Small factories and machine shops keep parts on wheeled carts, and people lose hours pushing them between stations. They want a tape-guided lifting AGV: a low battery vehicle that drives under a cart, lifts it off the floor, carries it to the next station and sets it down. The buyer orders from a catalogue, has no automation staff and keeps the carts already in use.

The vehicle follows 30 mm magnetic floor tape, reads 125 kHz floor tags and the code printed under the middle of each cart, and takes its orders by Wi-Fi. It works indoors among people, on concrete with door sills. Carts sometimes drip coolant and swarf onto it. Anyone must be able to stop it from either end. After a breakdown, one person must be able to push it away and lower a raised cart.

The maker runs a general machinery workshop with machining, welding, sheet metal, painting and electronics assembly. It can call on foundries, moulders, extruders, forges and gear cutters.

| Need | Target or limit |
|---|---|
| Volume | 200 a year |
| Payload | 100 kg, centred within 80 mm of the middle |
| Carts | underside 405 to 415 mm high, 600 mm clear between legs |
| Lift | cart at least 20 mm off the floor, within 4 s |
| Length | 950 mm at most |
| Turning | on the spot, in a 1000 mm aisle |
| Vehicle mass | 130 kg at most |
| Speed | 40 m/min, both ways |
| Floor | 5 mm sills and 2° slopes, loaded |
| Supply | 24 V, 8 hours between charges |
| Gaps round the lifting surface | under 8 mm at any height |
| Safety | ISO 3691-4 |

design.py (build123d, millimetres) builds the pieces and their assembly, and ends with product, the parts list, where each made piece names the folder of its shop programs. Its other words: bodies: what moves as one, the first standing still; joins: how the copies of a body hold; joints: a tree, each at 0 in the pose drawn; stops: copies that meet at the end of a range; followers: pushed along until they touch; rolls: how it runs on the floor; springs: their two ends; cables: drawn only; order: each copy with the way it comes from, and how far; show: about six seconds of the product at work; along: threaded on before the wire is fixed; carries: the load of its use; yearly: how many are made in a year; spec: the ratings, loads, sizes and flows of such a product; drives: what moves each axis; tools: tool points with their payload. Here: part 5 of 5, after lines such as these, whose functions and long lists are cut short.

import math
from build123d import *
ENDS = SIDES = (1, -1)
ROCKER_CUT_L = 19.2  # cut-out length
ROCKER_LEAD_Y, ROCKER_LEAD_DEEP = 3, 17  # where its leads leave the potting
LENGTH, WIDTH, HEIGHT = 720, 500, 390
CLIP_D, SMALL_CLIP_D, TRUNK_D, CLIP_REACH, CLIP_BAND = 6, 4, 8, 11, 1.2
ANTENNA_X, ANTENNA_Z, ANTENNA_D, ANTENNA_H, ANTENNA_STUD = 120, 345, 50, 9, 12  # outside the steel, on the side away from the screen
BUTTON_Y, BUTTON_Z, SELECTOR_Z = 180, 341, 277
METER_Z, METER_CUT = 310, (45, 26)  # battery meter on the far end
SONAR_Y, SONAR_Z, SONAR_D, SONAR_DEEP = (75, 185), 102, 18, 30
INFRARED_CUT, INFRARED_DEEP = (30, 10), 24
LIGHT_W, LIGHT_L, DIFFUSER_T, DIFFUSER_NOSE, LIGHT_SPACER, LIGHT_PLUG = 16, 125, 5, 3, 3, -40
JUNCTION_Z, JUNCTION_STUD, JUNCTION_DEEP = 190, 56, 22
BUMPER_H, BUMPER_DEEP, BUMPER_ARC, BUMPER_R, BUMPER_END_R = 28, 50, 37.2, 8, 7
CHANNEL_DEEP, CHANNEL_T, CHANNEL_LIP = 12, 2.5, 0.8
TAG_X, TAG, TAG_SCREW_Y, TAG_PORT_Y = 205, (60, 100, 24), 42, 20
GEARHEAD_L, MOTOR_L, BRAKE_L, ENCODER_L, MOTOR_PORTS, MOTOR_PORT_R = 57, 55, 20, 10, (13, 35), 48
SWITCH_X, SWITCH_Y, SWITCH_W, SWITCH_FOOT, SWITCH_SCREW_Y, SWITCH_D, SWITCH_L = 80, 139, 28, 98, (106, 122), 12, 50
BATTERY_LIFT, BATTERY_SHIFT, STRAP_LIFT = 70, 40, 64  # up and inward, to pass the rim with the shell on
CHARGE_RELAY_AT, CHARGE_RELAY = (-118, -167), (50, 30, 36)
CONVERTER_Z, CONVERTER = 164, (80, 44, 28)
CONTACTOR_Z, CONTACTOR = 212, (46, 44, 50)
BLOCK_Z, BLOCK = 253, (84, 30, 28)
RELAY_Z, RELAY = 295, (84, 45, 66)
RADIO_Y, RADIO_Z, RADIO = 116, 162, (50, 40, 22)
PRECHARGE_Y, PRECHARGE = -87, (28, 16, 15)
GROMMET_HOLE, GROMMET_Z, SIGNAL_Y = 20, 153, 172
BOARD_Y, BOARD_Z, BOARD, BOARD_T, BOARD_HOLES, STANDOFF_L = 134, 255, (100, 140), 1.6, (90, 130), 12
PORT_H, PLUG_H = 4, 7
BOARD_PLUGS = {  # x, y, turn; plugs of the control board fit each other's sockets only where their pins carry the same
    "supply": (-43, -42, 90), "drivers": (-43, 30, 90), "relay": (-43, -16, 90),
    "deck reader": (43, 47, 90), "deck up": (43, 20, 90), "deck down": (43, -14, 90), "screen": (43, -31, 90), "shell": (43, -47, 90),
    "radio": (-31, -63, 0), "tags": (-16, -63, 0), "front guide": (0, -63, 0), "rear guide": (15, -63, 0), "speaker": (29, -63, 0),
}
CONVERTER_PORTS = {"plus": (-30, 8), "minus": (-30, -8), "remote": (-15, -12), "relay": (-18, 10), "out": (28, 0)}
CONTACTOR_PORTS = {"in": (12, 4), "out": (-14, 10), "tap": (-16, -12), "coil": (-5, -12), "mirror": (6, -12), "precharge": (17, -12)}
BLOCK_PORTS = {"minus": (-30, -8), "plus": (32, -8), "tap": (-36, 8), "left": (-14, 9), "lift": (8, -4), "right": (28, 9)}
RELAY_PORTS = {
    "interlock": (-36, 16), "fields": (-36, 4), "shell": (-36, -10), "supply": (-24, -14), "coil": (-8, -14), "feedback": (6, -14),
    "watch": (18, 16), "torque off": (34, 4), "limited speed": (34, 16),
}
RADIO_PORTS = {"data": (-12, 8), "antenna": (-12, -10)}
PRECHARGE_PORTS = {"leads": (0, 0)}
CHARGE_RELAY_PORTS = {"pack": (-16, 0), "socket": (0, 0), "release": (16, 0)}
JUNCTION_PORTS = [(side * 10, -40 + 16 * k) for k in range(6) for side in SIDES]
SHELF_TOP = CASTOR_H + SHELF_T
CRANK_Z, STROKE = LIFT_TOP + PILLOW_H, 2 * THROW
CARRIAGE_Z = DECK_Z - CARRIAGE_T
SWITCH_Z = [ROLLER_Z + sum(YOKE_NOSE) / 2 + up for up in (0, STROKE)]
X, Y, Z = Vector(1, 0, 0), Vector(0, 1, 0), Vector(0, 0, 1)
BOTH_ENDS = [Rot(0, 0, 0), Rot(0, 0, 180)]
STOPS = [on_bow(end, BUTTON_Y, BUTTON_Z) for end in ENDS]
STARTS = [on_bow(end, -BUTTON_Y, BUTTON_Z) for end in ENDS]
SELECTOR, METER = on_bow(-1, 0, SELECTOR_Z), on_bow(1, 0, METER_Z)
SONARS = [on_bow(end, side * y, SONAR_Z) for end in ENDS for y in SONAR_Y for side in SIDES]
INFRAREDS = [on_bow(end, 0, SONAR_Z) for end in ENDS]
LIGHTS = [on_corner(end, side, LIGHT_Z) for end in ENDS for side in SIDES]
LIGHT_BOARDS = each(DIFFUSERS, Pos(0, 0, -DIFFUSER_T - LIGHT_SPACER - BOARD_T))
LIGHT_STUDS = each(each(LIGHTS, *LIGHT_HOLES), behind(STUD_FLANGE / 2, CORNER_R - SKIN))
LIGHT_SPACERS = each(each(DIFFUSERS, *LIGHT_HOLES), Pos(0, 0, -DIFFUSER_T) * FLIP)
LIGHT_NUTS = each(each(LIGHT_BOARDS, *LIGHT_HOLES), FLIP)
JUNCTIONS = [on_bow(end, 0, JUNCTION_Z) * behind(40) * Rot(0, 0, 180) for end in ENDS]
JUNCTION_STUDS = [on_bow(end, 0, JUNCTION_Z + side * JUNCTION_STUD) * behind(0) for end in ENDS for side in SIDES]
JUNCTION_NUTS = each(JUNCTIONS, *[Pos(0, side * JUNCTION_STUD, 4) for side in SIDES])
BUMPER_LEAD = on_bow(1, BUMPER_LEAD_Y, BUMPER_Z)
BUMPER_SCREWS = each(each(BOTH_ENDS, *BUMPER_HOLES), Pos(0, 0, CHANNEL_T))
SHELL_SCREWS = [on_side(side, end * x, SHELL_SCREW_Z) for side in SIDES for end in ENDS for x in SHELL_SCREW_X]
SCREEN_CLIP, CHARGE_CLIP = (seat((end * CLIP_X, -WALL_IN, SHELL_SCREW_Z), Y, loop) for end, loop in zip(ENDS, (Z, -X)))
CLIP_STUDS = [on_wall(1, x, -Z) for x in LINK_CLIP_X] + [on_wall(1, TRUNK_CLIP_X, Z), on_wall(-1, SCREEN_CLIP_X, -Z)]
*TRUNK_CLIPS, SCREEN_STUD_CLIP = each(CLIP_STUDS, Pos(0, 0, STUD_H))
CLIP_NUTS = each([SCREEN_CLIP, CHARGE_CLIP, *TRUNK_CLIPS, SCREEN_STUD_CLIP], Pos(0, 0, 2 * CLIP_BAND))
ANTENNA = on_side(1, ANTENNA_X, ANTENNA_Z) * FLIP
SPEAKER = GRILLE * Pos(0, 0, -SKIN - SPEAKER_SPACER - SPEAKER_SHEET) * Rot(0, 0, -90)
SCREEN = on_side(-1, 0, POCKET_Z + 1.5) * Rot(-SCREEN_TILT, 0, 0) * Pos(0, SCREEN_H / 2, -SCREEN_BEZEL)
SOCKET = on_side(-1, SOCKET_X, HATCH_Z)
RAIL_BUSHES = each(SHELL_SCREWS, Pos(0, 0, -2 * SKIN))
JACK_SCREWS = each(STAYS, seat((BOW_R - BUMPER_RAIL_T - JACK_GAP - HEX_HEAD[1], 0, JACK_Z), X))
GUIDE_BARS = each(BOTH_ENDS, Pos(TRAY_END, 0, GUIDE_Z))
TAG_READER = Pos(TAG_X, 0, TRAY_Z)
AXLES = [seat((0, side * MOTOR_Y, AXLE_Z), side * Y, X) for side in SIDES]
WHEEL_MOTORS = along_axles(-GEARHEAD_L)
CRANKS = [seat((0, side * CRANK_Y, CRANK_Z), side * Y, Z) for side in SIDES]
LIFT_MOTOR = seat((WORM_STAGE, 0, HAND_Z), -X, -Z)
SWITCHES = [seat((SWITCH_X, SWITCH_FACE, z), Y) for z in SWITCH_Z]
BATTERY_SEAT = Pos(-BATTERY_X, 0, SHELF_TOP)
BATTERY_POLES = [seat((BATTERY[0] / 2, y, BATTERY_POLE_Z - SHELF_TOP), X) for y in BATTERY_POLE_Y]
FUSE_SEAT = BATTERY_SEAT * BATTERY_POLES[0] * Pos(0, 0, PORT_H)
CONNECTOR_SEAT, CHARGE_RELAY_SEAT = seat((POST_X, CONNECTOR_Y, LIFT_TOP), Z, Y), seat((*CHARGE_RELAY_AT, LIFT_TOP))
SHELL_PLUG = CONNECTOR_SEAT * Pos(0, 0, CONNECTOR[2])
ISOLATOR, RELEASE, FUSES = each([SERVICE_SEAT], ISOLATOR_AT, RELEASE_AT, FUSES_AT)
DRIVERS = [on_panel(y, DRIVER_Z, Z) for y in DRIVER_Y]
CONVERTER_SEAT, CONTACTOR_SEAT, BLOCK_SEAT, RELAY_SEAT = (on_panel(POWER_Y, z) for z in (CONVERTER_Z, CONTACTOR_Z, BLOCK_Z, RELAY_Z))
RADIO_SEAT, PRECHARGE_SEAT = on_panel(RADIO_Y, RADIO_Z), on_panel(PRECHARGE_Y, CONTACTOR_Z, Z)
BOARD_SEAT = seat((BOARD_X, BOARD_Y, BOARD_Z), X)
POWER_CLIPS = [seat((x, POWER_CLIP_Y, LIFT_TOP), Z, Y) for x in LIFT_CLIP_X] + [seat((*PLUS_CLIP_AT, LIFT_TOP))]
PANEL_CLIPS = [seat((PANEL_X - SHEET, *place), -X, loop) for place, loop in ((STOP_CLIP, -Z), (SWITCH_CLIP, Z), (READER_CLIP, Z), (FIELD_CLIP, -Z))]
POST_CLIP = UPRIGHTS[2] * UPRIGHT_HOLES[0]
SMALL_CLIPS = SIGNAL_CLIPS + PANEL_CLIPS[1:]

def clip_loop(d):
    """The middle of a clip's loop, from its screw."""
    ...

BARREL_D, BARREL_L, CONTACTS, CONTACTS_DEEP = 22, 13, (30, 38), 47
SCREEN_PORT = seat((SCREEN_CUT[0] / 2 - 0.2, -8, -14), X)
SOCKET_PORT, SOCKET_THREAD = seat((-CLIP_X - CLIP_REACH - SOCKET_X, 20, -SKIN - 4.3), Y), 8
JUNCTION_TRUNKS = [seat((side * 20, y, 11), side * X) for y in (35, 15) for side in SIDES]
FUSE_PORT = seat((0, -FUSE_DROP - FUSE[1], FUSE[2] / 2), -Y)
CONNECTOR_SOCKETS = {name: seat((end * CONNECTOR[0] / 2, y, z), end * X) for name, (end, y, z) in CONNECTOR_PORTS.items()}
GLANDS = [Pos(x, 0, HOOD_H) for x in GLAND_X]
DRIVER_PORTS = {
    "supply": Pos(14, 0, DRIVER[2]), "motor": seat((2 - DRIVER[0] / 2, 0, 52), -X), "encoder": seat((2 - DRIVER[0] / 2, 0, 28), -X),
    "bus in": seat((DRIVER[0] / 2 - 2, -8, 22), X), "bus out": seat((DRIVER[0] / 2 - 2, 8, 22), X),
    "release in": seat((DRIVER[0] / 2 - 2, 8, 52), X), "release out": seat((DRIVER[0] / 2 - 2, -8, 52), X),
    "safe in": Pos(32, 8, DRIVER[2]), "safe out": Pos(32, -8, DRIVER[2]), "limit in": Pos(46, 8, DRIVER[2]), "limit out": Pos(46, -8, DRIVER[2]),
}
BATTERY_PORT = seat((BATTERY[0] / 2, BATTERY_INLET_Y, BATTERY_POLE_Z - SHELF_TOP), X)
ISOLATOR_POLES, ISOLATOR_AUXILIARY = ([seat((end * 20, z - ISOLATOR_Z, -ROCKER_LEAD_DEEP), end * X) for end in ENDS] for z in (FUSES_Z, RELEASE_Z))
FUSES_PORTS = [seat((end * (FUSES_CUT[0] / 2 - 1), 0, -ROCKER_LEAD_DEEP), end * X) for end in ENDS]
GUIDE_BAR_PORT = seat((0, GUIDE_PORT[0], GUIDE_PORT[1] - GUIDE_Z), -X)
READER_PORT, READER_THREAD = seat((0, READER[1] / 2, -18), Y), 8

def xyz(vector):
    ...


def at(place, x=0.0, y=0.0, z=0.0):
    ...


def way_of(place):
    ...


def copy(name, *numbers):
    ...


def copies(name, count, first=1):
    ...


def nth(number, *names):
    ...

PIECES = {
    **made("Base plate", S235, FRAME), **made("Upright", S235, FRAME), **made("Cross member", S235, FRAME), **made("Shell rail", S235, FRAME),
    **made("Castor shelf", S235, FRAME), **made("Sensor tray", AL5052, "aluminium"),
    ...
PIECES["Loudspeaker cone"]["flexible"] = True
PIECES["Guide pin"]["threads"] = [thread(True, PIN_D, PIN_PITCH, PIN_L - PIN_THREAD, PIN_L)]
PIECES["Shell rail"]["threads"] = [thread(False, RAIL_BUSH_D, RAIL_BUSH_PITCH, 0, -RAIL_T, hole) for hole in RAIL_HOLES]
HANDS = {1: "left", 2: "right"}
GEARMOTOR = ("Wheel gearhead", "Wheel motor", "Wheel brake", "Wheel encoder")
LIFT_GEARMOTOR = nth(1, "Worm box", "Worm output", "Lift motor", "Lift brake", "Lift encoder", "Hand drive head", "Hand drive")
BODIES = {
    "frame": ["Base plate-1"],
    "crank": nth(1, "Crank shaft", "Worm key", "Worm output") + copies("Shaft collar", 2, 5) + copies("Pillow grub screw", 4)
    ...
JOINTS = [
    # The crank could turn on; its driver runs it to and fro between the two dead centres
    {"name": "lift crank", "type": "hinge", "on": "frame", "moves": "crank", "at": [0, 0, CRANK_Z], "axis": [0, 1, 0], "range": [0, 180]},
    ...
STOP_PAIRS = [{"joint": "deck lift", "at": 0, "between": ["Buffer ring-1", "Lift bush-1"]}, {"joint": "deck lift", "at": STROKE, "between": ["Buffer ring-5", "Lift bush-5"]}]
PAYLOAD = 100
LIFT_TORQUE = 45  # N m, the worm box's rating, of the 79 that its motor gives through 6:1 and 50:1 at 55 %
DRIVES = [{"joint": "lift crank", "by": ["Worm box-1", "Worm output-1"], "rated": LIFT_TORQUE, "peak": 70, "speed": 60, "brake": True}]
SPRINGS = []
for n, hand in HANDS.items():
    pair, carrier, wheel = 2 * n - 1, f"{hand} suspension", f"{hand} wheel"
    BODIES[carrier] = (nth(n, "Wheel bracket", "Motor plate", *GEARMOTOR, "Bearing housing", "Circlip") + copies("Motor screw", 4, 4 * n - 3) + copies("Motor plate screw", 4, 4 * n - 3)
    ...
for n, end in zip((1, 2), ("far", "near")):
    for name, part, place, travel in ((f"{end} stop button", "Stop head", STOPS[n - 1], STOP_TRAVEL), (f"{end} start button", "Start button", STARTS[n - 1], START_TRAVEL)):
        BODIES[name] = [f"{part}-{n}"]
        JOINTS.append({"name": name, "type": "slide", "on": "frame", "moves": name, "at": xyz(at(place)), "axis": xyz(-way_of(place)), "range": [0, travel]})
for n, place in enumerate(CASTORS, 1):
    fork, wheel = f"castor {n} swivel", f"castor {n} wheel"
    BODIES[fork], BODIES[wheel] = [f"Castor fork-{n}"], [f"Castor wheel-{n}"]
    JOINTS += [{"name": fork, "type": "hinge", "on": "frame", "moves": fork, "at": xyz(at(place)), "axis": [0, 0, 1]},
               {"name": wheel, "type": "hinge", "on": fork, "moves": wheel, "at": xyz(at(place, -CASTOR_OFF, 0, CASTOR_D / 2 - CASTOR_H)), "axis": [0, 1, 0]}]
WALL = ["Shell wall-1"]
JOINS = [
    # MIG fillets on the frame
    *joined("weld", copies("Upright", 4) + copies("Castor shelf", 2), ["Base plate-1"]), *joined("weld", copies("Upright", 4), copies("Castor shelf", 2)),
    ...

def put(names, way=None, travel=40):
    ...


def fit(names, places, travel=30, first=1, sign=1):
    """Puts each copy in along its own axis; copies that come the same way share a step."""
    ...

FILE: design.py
def group(name, *steps):
    return {"group": name, "steps": list(steps)}


def jack(n):
    out = way_of(JACK_SCREWS[n - 1])
    return [group(f"jack {n}", put(f"Jack screw-{n}"), put(f"Jack nut-{n}", -out, 25)), put(f"@jack {n}", out, 30)]


def suspension(n):
    pair, name = 2 * n - 1, f"{HANDS[n]} bracket"
    return [group(name, put(f"Wheel bracket-{n}"), put(copies("Suspension bush", 2, pair), Z, 75), put(copies("Suspension bush screw", 8, 8 * n - 7), Z)), put(f"@{name}", Z, 290)]


def drive_module(n):
    out, pair, hand = way_of(AXLES[n - 1]), 2 * n - 1, HANDS[n]
    bearing = lambda k: nth(k, "Bearing inner ring", "Bearing outer ring")
    return [group(
        f"{hand} drive", put(f"Motor plate-{n}"), put(nth(n, *GEARMOTOR, "Gearhead output"), -out), put(f"Bearing housing-{n}", out),
        put(copies("Motor screw", 4, 4 * n - 3), out),
        group(f"{hand} axle", put(f"Axle-{n}"), put(bearing(pair), -out, 65), put(bearing(pair + 1), out, 55), put(f"Axle key-{pair}", X, 10)), put(f"@{hand} axle", out, 95),
        put(f"Circlip-{n}", out), put(f"Wheel spacer-{n}", out), put(f"Axle key-{pair + 1}", X, 10)),
        put(f"@{hand} drive", out, 260), put(copies("Motor plate screw", 4, 4 * n - 3), out, 20)]


def road_wheel(n):
    out, name = way_of(AXLES[n - 1]), f"{HANDS[n]} road wheel"
    return [group(name, put(f"Wheel hub-{n}"), put(nth(n, "Tyre band", "Tyre"), -out, 45)), put(f"@{name}", out, 70), put(f"End washer-{n}", out), put(f"End screw-{n}", out)]


def crank_end(n):
    out = way_of(CRANKS[n - 1])
    return [put(f"Shaft collar-{n + 4}", out, 120), put(nth(n, "Pillow block", "Pillow outer ring", "Pillow inner ring") + copies("Pillow grub screw", 2, 2 * n - 1), out, 70),
            put(f"Crank key-{n}", Z, 10),
            group(f"crank {n}", put(f"Crank-{n}"), put(nth(n, "Roller stud", "Roller"), out), put(f"Roller nut-{n}", -out, 15)), put(f"@crank {n}", out, 30),
            put(f"Crank set screw-{n}", Z, 15)]


def sensor_tray(n):
    out, pair = X if n == 1 else -X, 2 * n - 1
    readers = [put(copies("Tray nut", 2, 5), Z, 10), put("Tag reader-1", -Z), put(copies("Sensor screw", 2, 5), -Z)]
    return [group(f"tray {n}", put(f"Sensor tray-{n}"), put(copies("Tray nut", 2, pair), -out, 10), put(f"Guide bar-{n}", out), put(copies("Sensor screw", 2, pair), out), *(readers if n == 1 else [])),
            put(f"@tray {n}", out, 170), put(copies("Tray screw", 2, pair), out, 20)]


# Service: isolator, fuses and brake release lie behind the hatch. With the deck off, four screws free the carriage with its yokes; the
#   battery then lifts out through the deck's opening. The shell's plug and the charging lead lie open there too, and eight screws free
#   the shell. A wheel comes off sideways by its end screw, and the whole drive behind it by four screws; lift and springs stay in place.
# Fitting the shell: jack screws and rail bushes are run in, and the shell is set down with its rim centred on the lift's shafts. The
#   bushes are then run out to it through its screw holes, and the jack screws from below, where their nuts lock them.
ORDER = [
    group("welded frame", put("Base plate-1"), put(copies("Castor shelf", 2), Z), put(copies("Bumper stay", 4), -Z),
          put(copy("Upright", 1, 2), Y), put(copy("Upright", 3, 4), -Y), put(copies("Cross member", 2), Z, 110), put(copies("Shell rail", 4), Z)), put("@welded frame"),
    *fit("Rail bush", RAIL_BUSHES, 15), *[step for n in range(1, 5) for step in jack(n)],
    *[{"put": nth(n, "Castor plate", "Castor fork", "Castor wheel"), "path": [[0, 0, -5], [5, 0, 0], [0, 0, -125]]} for n in range(1, 5)], put(copies("Castor screw", 16), -Z, 110),
    *sensor_tray(1), *sensor_tray(2), put(copies("Guide pin", 4), Z), put(copies("Pin screw", 4), -Z, 20), *suspension(1), *suspension(2),
    put(copies("Spring", 4), Z, 90), put(copies("Spring seat", 4), Z, 80), put(copies("Spring nut", 4), Z), put(copies("Spring nut", 4, 5), Z),
    # The lower bushes line up on their shafts before the screws are tightened
    group("lift", put("Lift plate-1"), put(copies("Lift bush", 4), -Z, 80), put(copies("Guide shaft", 4), Z, 220), put(copies("Lift bush", 4, 5), -Z, 140),
          put(copies("Lift bush screw", 16), -Z, 30), put(copies("Buffer ring", 4), Z, 130), put(copies("Shaft collar", 4), Z, 125),
          put(copies("Buffer ring", 4, 5), -Z, 15), put(copies("End washer", 4, 3), -Z), put(copies("End screw", 4, 3), -Z),
          put(nth(1, "Switch bracket", "Key guide"), Z), put(copies("Switch bracket screw", 2) + copies("Key guide screw", 2), Z, 15),
          put(copies("Lift switch", 2), -Y, 20), put(copies("Lift switch nut", 2, 3), -Y, 45), put(copies("Lift switch nut", 2), Y, 15),
          group("crank set", put("Crank shaft-1"), put("Worm key-1", Z, 10), put(LIFT_GEARMOTOR, Y, 200), put("Torque bracket-1", -Z, 110), put(copies("Worm screw", 4), -X, 20), *crank_end(1), *crank_end(2)),
          put("@crank set", Z, 130), put(copies("Pillow washer", 4), Z), put(copies("Pillow screw", 4), Z), put(copies("Torque screw", 2), Z, 20),
          put(copies("Cable clip", 3), Z, 10), put(copies("Frame clip screw", 3), Z, 10), put(copies("Small clip", 2), -Z, 10), put(copy("Frame clip screw", 6, 7), -Z, 10),
          put(nth(1, "Charge relay", "Shell connector"), Z), put(copies("Charge relay screw", 2) + copies("Connector screw", 2), Z, 15),
          group("service switches", put("Service plate-1"), put("Isolator-1", Y), put("Isolator nut-1", -Y), put("Isolator handle-1", -Y),
                put(nth(1, "Brake release", "Brake release rocker"), -Y), put(nth(1, "Fuse holder", "Fuse cap") + copies("Blade fuse", 4), -Y),
                put("Switch gutter-1", Y), put(copies("Gutter screw", 2), -Y, 15), put(copies("Gutter nut", 2), Y, 15)),
          put("@service switches", -Y, 50), put(copies("Service plate screw", 2), -Y, 15)),
    put("@lift", Z, 270), put(copies("Lift plate screw", 8), Z, 20), *drive_module(1), *drive_module(2), *road_wheel(1), *road_wheel(2),
    *[{"put": [name], "path": [[0, 16, 0], [0, 0, 150]]} for name in ("Cable clip-4", "Frame clip screw-4")],
    group("panel", put("Electrical panel-1"), put(copies("Panel nut", 20) + copies("Board standoff", 6), -X, 15), put(copies("Grommet", 4), X, 15),
          put(["Cable clip-5"] + copies("Small clip", 3, 3), -X, 10), put(copy("Frame clip screw", 5, 8, 9, 10), -X, 10),
          put(copies("Servo driver", 3) + nth(1, "Converter", "Contactor", "Distribution block", "Safety relay", "Radio", "Precharge resistor", "Control board"), X),
          put(copies("Module screw", 18) + copies("Board screw", 6), X, 80)),
    put("@panel", X, 110), put(copies("Panel foot screw", 2), Z, 15), put(copies("Panel spacer", 2), -Z, 25), put(copies("Panel stay screw", 2), X),
    put("Drip tray-1", Z), put(copies("Drip tray screw", 2), X, 15),
    group("shell",
          group("welded shell", put(WALL), put("Side wall-1", Y), put(copy("Shell seat", 1, 2), -Y), put(copy("Shell seat", 3, 4), Y),
                put(copies("Bumper rail", 2), -Z), put(copies("Groove ledge", 2), -Z), put("Groove band-1", X, 80), put("Groove band-2", -X, 80),
                put("Screen pocket-1", Y), put(copies("Pocket cheek", 2), Y), put("Rim-1", Z),
                *fit("Weld stud", LIGHT_STUDS, 20), *fit("Short stud", JUNCTION_STUDS + CLIP_STUDS, 20)), put("@welded shell"),
          put(nth(1, "Touchscreen", "Screen glass"), way_of(SCREEN), 60), put(copy("Screen clamp", 1, 2), X, 8), put(copy("Screen clamp", 3, 4), -X, 8),
          put("Hatch frame-1", Y), put(copy("Hatch screw", 1, 2), -Y, 15), put("Charge socket-1", Y), put(copies("Socket screw", 2), -Y, 15),
          put(["Cable clip-6"] + copy("Small clip", 6, 7), Y), put(copies("Trunk clip", 4), -Y), put(copies("Clip screw", 2), -Y, 15), *fit("Clip nut", CLIP_NUTS, 15),
          put(nth(1, "Antenna", "Hole plug"), Y), put("Antenna nut-1", -Y, 60), put(copies("Speaker screw", 4), Y, 15), put(copies("Speaker spacer", 4), -Y, 15),
          put(nth(1, "Loudspeaker", "Loudspeaker magnet", "Loudspeaker cone", "Loudspeaker terminals"), -Y), put(copies("Speaker nut", 4), -Y, 60),
          *fit(("Stop body", "Stop head"), STOPS), *fit("Stop nut", STOPS, sign=-1), *fit("Stop contacts", STOPS, sign=-1),
          *fit(("Start body", "Start bezel", "Start button"), STARTS), *fit("Start nut", STARTS, sign=-1), *fit("Start contacts", STARTS, sign=-1),
          put(nth(1, "Selector body", "Selector knob"), -X), put("Selector nut-1", X), put("Selector contacts-1", X), put("Battery meter-1", X),
          *fit("Ultrasonic sensor", SONARS, 35), *fit("Ultrasonic sensor nut", SONARS, 35, sign=-1), *fit("Infrared sensor", INFRAREDS),
          *fit("Diffuser", LIGHTS, sign=-1), *fit("Light spacer", LIGHT_SPACERS, 15), *fit("Light board", LIGHTS, sign=-1), *fit("Junction box", JUNCTIONS),
          *fit("Stud nut", LIGHT_NUTS + JUNCTION_NUTS, 35),
          put("Bumper channel-1", X), put("Bumper channel-2", -X), *fit("Bumper screw", BUMPER_SCREWS, 15), put("Bumper edge-1", X), put("Bumper edge-2", -X),
          put(copies("Edge screw", 4), -Z, 15)),
    put("@shell", Z, 380), *fit("Shell screw", SHELL_SCREWS, 15), put("Shell plug-1", Z),
    {"put": ["Battery-1"], "path": [[0, 0, BATTERY_LIFT], [BATTERY_SHIFT, 0, 0], [0, 0, 200]]},
    group("padded strap", put("Battery strap-1"), put("Battery pad-1", -Z, 220)),
    {"put": ["@padded strap"], "path": [[0, 0, STRAP_LIFT], [BATTERY_SHIFT, 0, 0], [0, 0, 210]]}, put(copies("Strap screw", 4), Z, 15),
    put("Main fuse-1", X, 15), put("Fuse screw-1", X, 15), put("Pole cap-1", X, 25),
    group("carriage set", put("Carriage-1"), group("welded skirt", put("Skirt-1"), put(copies("Skirt corner", 4), -Z, 45)), put("@welded skirt", -Z),
          put(copies("Skirt screw", 8), -Z, 15), put("Window frame-1", Z), put("Window pane-1", -Z, 45), put("Code reader-1", -Z, 45), put(copies("Window screw", 4), Z),
          put(copies("Yoke", 2), -Z, 45), put(copies("Yoke screw", 6), Z)),
    put("@carriage set", Z, 190), put(copies("Guide screw", 4), Z),
    put("Deck-1", Z), put(copies("Deck screw", 6), Z, 20), put("Hatch cover-1", -Y), put(copy("Hatch screw", 3, 4), -Y, 15),
]


# ---------------------------------------------------------------- cables
def lead(d, colour, *points, moving=None):
    """A cable along straight runs between the points, bent round each corner; its first end may ride on a moving body."""
    points = [Vector(point) for point in points]
    ways = [(b - a).normalized() for a, b in zip(points, points[1:])]
    through = [(points[0], ways[0])]
    for corner, before, after in zip(points[1:], ways, ways[1:]):
        reach = 3.2 * d * math.tan(math.radians(before.get_angle(after)) / 2)
        through += [(corner - before * reach, before), (corner + after * reach, after)]
    through.append((points[-1], ways[-1]))
    return {"d": d, "finish": f"{colour} rubber", "through": [[moving if moving and k == 0 else "frame", xyz(p), xyz(way)] for k, (p, way) in enumerate(through)]}


def held(clip, d=CLIP_D):
    reach, height = clip_loop(d)
    return at(clip, reach, 0, height)


def socket_end(place):
    return at(place, z=PORT_H)


def front(place, size, port):
    return at(place, *port, size[2] + PORT_H)


def plug(name):
    return at(BOARD_SEAT, *BOARD_PLUGS[name][:2], BOARD_T + PLUG_H)


def out_to(x, point):
    return Vector(x, point.Y, point.Z)


def up_to(z, point):
    return Vector(point.X, point.Y, z)


def jumper(d, colour, a, b, x):
    """A lead between two terminals in front of the panel."""
    return lead(d, colour, a, out_to(x, a), out_to(x, b), b)


def to_board(d, name, x, *points, **more):
    return lead(d, "grey", *points, out_to(x, plug(name)), plug(name), **more)


converter, contactor, block, relay, radio, precharge, charge_relay = (
    {name: front(place, size, port) for name, port in ports.items()} for place, size, ports in (
        (CONVERTER_SEAT, CONVERTER, CONVERTER_PORTS), (CONTACTOR_SEAT, CONTACTOR, CONTACTOR_PORTS), (BLOCK_SEAT, BLOCK, BLOCK_PORTS), (RELAY_SEAT, RELAY, RELAY_PORTS),
        (RADIO_SEAT, RADIO, RADIO_PORTS), (PRECHARGE_SEAT, PRECHARGE, PRECHARGE_PORTS), (CHARGE_RELAY_SEAT, CHARGE_RELAY, CHARGE_RELAY_PORTS)))

drivers = [{name: socket_end(place * port) for name, port in DRIVER_PORTS.items()} for place in DRIVERS]
connector = {name: socket_end(CONNECTOR_SEAT * port) for name, port in CONNECTOR_SOCKETS.items()}
trunk_gland, aerial_gland, speaker_gland = (socket_end(SHELL_PLUG * gland) for gland in GLANDS)
plus, minus = socket_end(FUSE_SEAT * FUSE_PORT), socket_end(BATTERY_SEAT * BATTERY_POLES[1])
isolator_out, isolator_in, auxiliary_out, auxiliary_in = (socket_end(ISOLATOR * pole) for pole in ISOLATOR_POLES + ISOLATOR_AUXILIARY)
fuses_out, fuses_in = (socket_end(FUSES * port) for port in FUSES_PORTS)
charger, inlet = socket_end(SOCKET * SOCKET_PORT), socket_end(BATTERY_SEAT * BATTERY_PORT)
far, near = (dict(zip(("screen", "trunk", "spare", "link"), sorted((socket_end(box * port) for port in JUNCTION_TRUNKS), key=lambda p: (-round(p.Z), p.Y)))) for box in JUNCTIONS)


def along_bow(port, lane):
    """From a junction box along the bow, and behind the corner light, to a lane on the side wall."""
    end, side = math.copysign(1, port.X), math.copysign(1, port.Y)
    return [port, port + Y * side * 30, (end * 338, side * 130, lane.Z), (end * 322, side * 185, lane.Z), (end * 285, side * 218, lane.Z), out_to(end * 258, lane)]


def motor_leads(motor, driver_ports, body, *via):
    """Power with brake, and encoder: from the motor, through a grommet, up into its driver."""
    for z, name, d, colour, lift, corners in zip(MOTOR_PORTS, ("motor", "encoder"), (8, 5), ("orange", "green"), (-3, 4.3), via):
        start, end = at(motor, MOTOR_PORT_R, 0, -z), driver_ports[name]
        height = GROMMET_Z + lift
        yield lead(d, colour, start, *corners(start, end.Y, height), (end.X, end.Y, height), end, moving=body)


def end_harness(n):
    """The leads from one end's sensors, lights, buttons and bumper to its junction box."""
    end, box = ENDS[n], JUNCTIONS[n]
    lane = end * 315
    ports = {side: sorted((p for p in (at(box, *xy, JUNCTION_DEEP + PORT_H) for xy in JUNCTION_PORTS) if p.Y * side > 0), key=lambda p: p.Z) for side in SIDES}
    wire = lambda port, *points: lead(4, "black", *points, out_to(lane, port), port)
    for k, side in enumerate(SIDES):
        inner, outer, light, button = SONARS[4 * n + k], SONARS[4 * n + 2 + k], LIGHT_BOARDS[2 * n + k], (STOPS, STARTS)[k][n]
        port = ports[side]
        yield wire(port[1], at(inner, z=-SONAR_DEEP), at(inner, z=-SONAR_DEEP - 14), (lane, side * 68, port[1].Z))
        yield wire(port[2], at(outer, z=-SONAR_DEEP), at(outer, z=-SONAR_DEEP - 15), at(outer, 0, port[2].Z - SONAR_Z, -SONAR_DEEP - 15), (lane, side * 135, port[2].Z))
        yield wire(port[3], at(light, 0, LIGHT_PLUG, -PLUG_H), at(light, 0, LIGHT_PLUG, -PLUG_H - 18), (lane, side * 135, port[3].Z))
        yield wire(port[4], at(button, 5, -CONTACTS[1] / 2, -32), at(button, 5, port[4].Z - BUTTON_Z, -32), (lane, side * 135, port[4].Z))
    edge, port = BOTH_ENDS[n] * BUMPER_LEAD, ports[end][0]
    yield wire(port, at(edge, z=CHANNEL_T + 2), at(edge, z=-33), at(edge, 0, 85, -33), (lane, end * 45, port.Z))
    yield wire(ports[-end][0], at(INFRAREDS[n], z=-INFRARED_DEEP), (lane, 0, SONAR_Z))
    if end > 0:
        yield wire(ports[1][5], at(METER, z=-INFRARED_DEEP), (lane, 0, METER_Z))
    else:
        yield wire(ports[1][5], at(SELECTOR, -9.85, 0, -40), (-320, 45, SELECTOR_Z), (lane, 45, ports[1][5].Z))


wheel_way = [lambda start, y, z: [start + X * 32, (128, y, z)], lambda start, y, z: [start + X * 16, (105, y, z)]]
lift_way = [lambda start, y, z: [(start.X, y, z)]] * 2
link_lane, trunk_lane = held(TRUNK_CLIPS[0], TRUNK_D), held(TRUNK_CLIPS[-1], TRUNK_D)
screen_way, screen_lane, signal_lane, switch_lane, reader_lane, field_lane = (held(place, SMALL_CLIP_D) for place in (SCREEN_CLIP, SCREEN_STUD_CLIP, *SMALL_CLIPS[1:]))
power_lane, plus_lane, release_lane, stop_lane = map(held, (POWER_CLIPS[0], POWER_CLIPS[2], POST_CLIP, PANEL_CLIPS[0]))
screen_port, reader_port = at(SCREEN * SCREEN_PORT), socket_end(Pos(0, 0, CARRIAGE_Z) * READER_PORT)
release_feed, release_out, release_stop = (
    at(RELEASE, end * (ROCKER_CUT_L - 0.3) / 2, k * ROCKER_LEAD_Y, -ROCKER_LEAD_DEEP) for end, k in ((-1, 0), (1, 1), (1, -1)))
speaker_tag, shelf_lane = at(SPEAKER, 0, -29.7, -20.3), SHELF_TOP + 9
front_guide, rear_guide = (socket_end(bar * GUIDE_BAR_PORT) for bar in GUIDE_BARS)
tag_port, aerial = at(TAG_READER, 0, TAG_PORT_Y, PORT_H), at(ANTENNA, z=ANTENNA_STUD)

# Rails
#   battery, 25.6 V: 40 A fuse on the plus pole, isolator, then the four fuses behind the hatch; single 6 mm2 leads, red out and black
#     back to the distribution block. One sleeve takes the four fused cores to the contactor.
#   charging, 10 A: socket, charge relay, the pack's own fused port. The socket is dead until a charger's pilot closes the relay.
#   drives, 25.6 V, each 6 A rated and 20 A for a second: a 20 A fuse, a pole of the contactor, the distribution block and a two-core
#     lead of 2.5 mm2. 680 ohm across each pole keep a driver's capacitors charged, so that it closes without inrush; 0.04 A opens no brake.
#   logic, 24 V, 4 A: the 7.5 A fuse and the converter; it feeds the safety relay and the control board, and through the board the drivers'
#     logic, screen, readers, guide bars and junction boxes, plus and minus in each cable. The board makes its own 5 V and 3.3 V.
#   The blue cable takes the rotary switch to the converter's remote input, and the battery meter to its fused input.
# Drives: each driver reaches its motor and 24 V brake by an orange cable, and its encoder by a green one; CAN links them to the board.
#   The lift's encoder counts from the switch that saw the yoke last, and stops the crank at dead centre.
# Shell: its parts plug into the junction box of their end. The near box and the screen hang on the far box, whose trunk ends, with the
#   leads of antenna and loudspeaker, in the one shell plug. The charging lead is the only other one that leaves the shell.
# Stop circuit, yellow: both stop buttons and both bumper edges are wired through to the two channels of the safety relay; a contact
#   of the charge relay and one of the brake release lie in its interlock. It cuts twice: the contactor's coil, and both torque-off
#   channels of each driver, with its brake output. These stops latch. One contact of each green button is wired through to the reset,
#   which works only while the contactor's mirror contact shows it open.
# Fields, white: each ultrasonic and infrared sensor has two NC outputs, wired through to the safety relay end by end; a fault or a
#   broken lead opens them too. The sums are for 214 kg, 920 N on the tyres and a friction of 0.4, which brake at 1.7 m/s2.
#   warning field, 1 m: the relay's limited-speed output, on its own lead to the drivers, holds 0.12 m/s and resets itself.
#   stop field, 0.4 m at the leading end: the relay stops the drives, and frees them two seconds after the field is clear. From top speed,
#     with 180 ms for sensor, relay and brake, that takes 250 mm. The board can mute this field to dock, but only at the limited speed.
#   leading end: the board's six-core lead to the relay carries three 24 V outputs, forward, reverse and dock, and reads the relay's state.
#     With neither direction or both, as with a broken lead, the fields of both ends stay live.
#   bumper: from 0.12 m/s, 8 mm to switch, 10 mm in 80 ms and 4 mm of braking make 22 mm, of the 25 that the edge's 38 mm of rubber give.
# Brake release: the charge relay's tap at the pack's charging port, the isolator's auxiliary contact and the rocker lie in series, and
#   feed the release terminals of all three drivers, which reach their brakes through diodes. So the rocker is dead while the isolator
#   is on, and its other pole keeps the safety relay down until it is switched back. It stays on by itself, so the vehicle is pushed
#   standing up; a long 6 mm hexagon key, through the plugged hole in the far side, then winds the deck down. With a dead pack, a charger
#   or a spare battery in the socket feeds it.
# Sensors: the junction boxes report sensors and green buttons, and switch the corner lights (CAN). They, the guide bars (CAN), tag
#   reader, code reader and screen (RS-485), both lift switches, radio and loudspeaker plug into the board, which has a TVS
#   array at each CAN and RS-485 plug.
CABLES = [
    lead(6, "red", plus, up_to(plus_lane.Z, plus), (plus_lane.X, plus.Y, plus_lane.Z), plus_lane - Y * 12, out_to(plus_lane.X, isolator_in), isolator_in),
    lead(6, "red", isolator_out, fuses_in),
    lead(8, "red", fuses_out, out_to(150, fuses_out), (190, -201, 204), (284, -201, 204), out_to(284, contactor["in"]), contactor["in"]),
    lead(6, "black", minus, out_to(-150, minus), out_to(-150, power_lane), out_to(148, power_lane), (148, -150, power_lane.Z), (185, -203, block["minus"].Z - 6),
         (260, -203, block["minus"].Z), out_to(260, block["minus"]), block["minus"]),
    jumper(8, "red", contactor["out"], block["plus"], 284), jumper(3, "red", contactor["precharge"], precharge["leads"], 270),
    lead(6, "red", charger, up_to(292, charger), (charger.X, -195, 292), up_to(292, charge_relay["socket"]), charge_relay["socket"]),
    lead(6, "red", charge_relay["pack"], up_to(inlet.Z, charge_relay["pack"]), inlet + X * 32, inlet),
    *[jumper(6, "red", block[name], ports["supply"], x) for name, ports, x in zip(("left", "lift", "right"), drivers, (304, 298, 298))],
    jumper(3, "red", contactor["tap"], converter["plus"], 270), jumper(3, "black", block["tap"], converter["minus"], 291),
    jumper(4, "grey", converter["relay"], relay["supply"], 297), jumper(4, "red", converter["out"], plug("supply"), 290), jumper(5, "grey", relay["watch"], plug("relay"), 310),
    jumper(3, "yellow", relay["coil"], contactor["coil"], 291), jumper(3, "yellow", relay["feedback"], contactor["mirror"], 291),
    *[jumper(4, "yellow", start, ports["safe in"], 291) for start, ports in zip((drivers[1]["safe out"], drivers[2]["safe out"], relay["torque off"]), drivers)],
    *[jumper(4, "white", start, ports["limit in"], 291) for start, ports in zip((drivers[1]["limit out"], drivers[2]["limit out"], relay["limited speed"]), drivers)],
    *motor_leads(WHEEL_MOTORS[0], drivers[0], "left suspension", *wheel_way),
    *motor_leads(WHEEL_MOTORS[1], drivers[2], "right suspension", *wheel_way),
    *motor_leads(LIFT_MOTOR, drivers[1], None, *lift_way),
    to_board(4, "drivers", 245, drivers[0]["bus in"], up_to(322, drivers[0]["bus in"]), up_to(322, out_to(245, plug("drivers")))),
    *[lead(4, "grey", a["bus out"], a["bus out"] + Z * 18, b["bus in"] + Z * 18, b["bus in"]) for a, b in zip(drivers, drivers[1:])],
    lead(3, "yellow", charge_relay["release"], up_to(250, charge_relay["release"]), up_to(250, out_to(-84, auxiliary_in)), out_to(-84, auxiliary_in), auxiliary_in),
    lead(3, "yellow", auxiliary_out, release_feed),
    lead(3, "red", release_out, out_to(100, release_out), out_to(145, release_lane) + Z * 1.5, out_to(185, release_lane) + Z * 1.5, (215, -204, 323),
         (drivers[2]["release in"].X, -204, 323), up_to(323, drivers[2]["release in"]), drivers[2]["release in"]),
    *[lead(3, "red", a["release out"], a["release out"] + Z * 18, b["release in"] + Z * 18, b["release in"]) for a, b in zip(drivers[1:], drivers)],
    lead(3, "yellow", release_stop, out_to(103, release_stop), out_to(146, release_lane) - Z * 1.5, out_to(190, release_lane) - Z * 1.5, (230, -210, relay["interlock"].Z),
         (285, -200, relay["interlock"].Z), out_to(285, relay["interlock"]), relay["interlock"]),
    lead(TRUNK_D, "black", *along_bow(near["trunk"], link_lane), *along_bow(far["link"], link_lane)[::-1]),
    lead(TRUNK_D, "black", *along_bow(far["trunk"], trunk_lane), out_to(215, trunk_lane), (trunk_gland.X, 195, trunk_lane.Z), up_to(trunk_lane.Z, trunk_gland), trunk_gland),
    lead(4, "grey", screen_port, out_to(73, screen_port), out_to(73, screen_way), out_to(102, screen_way), out_to(120, screen_lane), *along_bow(far["screen"], screen_lane)[::-1]),
    lead(3, "black", aerial, aerial - Y * 14, up_to(300, aerial - Y * 14), up_to(300, aerial_gland), aerial_gland),
    lead(3, "grey", speaker_tag, out_to(90, speaker_tag), up_to(286, out_to(90, speaker_tag)), up_to(286, speaker_gland), speaker_gland),
    lead(6, "yellow", connector["stop"], connector["stop"] - Y * 25, stop_lane + Y * 55, stop_lane - Y * 80, (190, -200, relay["shell"].Z - 10), (294, -212, relay["shell"].Z),
         out_to(294, relay["shell"]), relay["shell"]),
    lead(4, "white", connector["fields"], connector["fields"] - Y * 25, field_lane + Y * 55, field_lane - Y * 80, (190, -200, relay["fields"].Z), (290, -218, relay["fields"].Z),
         out_to(290, relay["fields"]), relay["fields"]),
    lead(4, "blue", connector["switch"], connector["switch"] - Y * 25, switch_lane + Y * 55, switch_lane - Y * 80, (190, -198, converter["remote"].Z),
         (262, -198, converter["remote"].Z), out_to(262, converter["remote"]), converter["remote"]),
    *[to_board(4, name, 240, connector[port], connector[port] + Y * 43, (240, 204, plug(name).Z)) for port, name in (("bus", "shell"), ("screen", "screen"))],
    lead(3, "black", connector["aerial"], connector["aerial"] + Y * 48.5, out_to(190, connector["aerial"] + Y * 48.5), (268, 200, radio["antenna"].Z),
         out_to(268, radio["antenna"]), radio["antenna"]),
    to_board(4, "deck reader", 240, reader_port, reader_port + Y * 25, (0, 75, 290), (170, 75, 290), reader_lane - Y * 45, reader_lane + Y * 54,
             out_to(240, reader_lane + Y * 54), moving="deck"),
    *[to_board(4, name, 240, at(switch_place, z=-SWITCH_L), at(switch_place, z=-SWITCH_L - 21), (190, 82, z), (190, 204, plug(name).Z), (240, 204, plug(name).Z))
      for name, switch_place, z in zip(("deck down", "deck up"), SWITCHES, SWITCH_Z)],
    jumper(3, "grey", radio["data"], plug("radio"), 246),
    to_board(4, "tags", 255, tag_port, tag_port + Z * 28, (240, 38, 100), (240, 38, shelf_lane), (255, 118, shelf_lane)),
    to_board(4, "front guide", 274, front_guide, out_to(274, front_guide), (274, front_guide.Y, shelf_lane), (274, 134, shelf_lane)),
    to_board(4, "rear guide", 250, rear_guide, out_to(-140, rear_guide), out_to(-140, signal_lane), out_to(120, signal_lane), (142, 85, GROMMET_Z),
             (142, SIGNAL_Y, GROMMET_Z), (250, SIGNAL_Y, GROMMET_Z)),
    to_board(3, "speaker", 262, connector["speaker"], connector["speaker"] + Y * 48.5, out_to(190, connector["speaker"] + Y * 48.5), (262, 209.5, plug("speaker").Z)),
    *end_harness(0), *end_harness(1),
]

product = {
    "name": "Tape-guided lifting AGV, 100 kg",
    "yearly": 200,
    "pieces": PIECES,
    "bodies": BODIES,
    "joins": JOINS,
    "joints": JOINTS,
    "stops": STOP_PAIRS,
    "followers": [{"joint": "deck lift", "between": ["Yoke-1", "Roller-1"], "toward": -1}],
    "springs": SPRINGS,
    "drives": DRIVES,
    "rolls": {"along": [1, 0, 0], "wheels": [[f"{hand} wheel", f"Tyre-{n}"] for n, hand in HANDS.items()] + [[f"castor {n} wheel", f"Castor wheel-{n}"] for n in range(1, 5)]},
    "tools": [{"on": "Deck-1", "at": [0, 0, HEIGHT], "payload_kg": PAYLOAD}],
    "carries": [{"on": ["Deck-1"], "newtons": 10 * PAYLOAD}],
    "cables": CABLES,
    "order": ORDER,
    "show": [
        {"move": {"roll": 400}, "seconds": 1.2}, {"light": True, "seconds": 0.3}, {"move": {"lift crank": 180}, "seconds": 1.6},
        {"move": {"roll": 0}, "seconds": 1.3}, {"move": {"lift crank": 0}, "seconds": 1.6},
    ],
    "spec": {
        "size": [LENGTH + 2 * BUMPER_DEEP, WIDTH + ANTENNA_H, HEIGHT],
        "grams": 100000,
        "volts": 24, "run_hours": 8,
        "work": [{"drive": "lift crank", "by": "motor", "out": "deck lift", "travel": STROKE, "newtons": 10 * PAYLOAD, "rated": 1000 * LIFT_TORQUE}],
    },
}
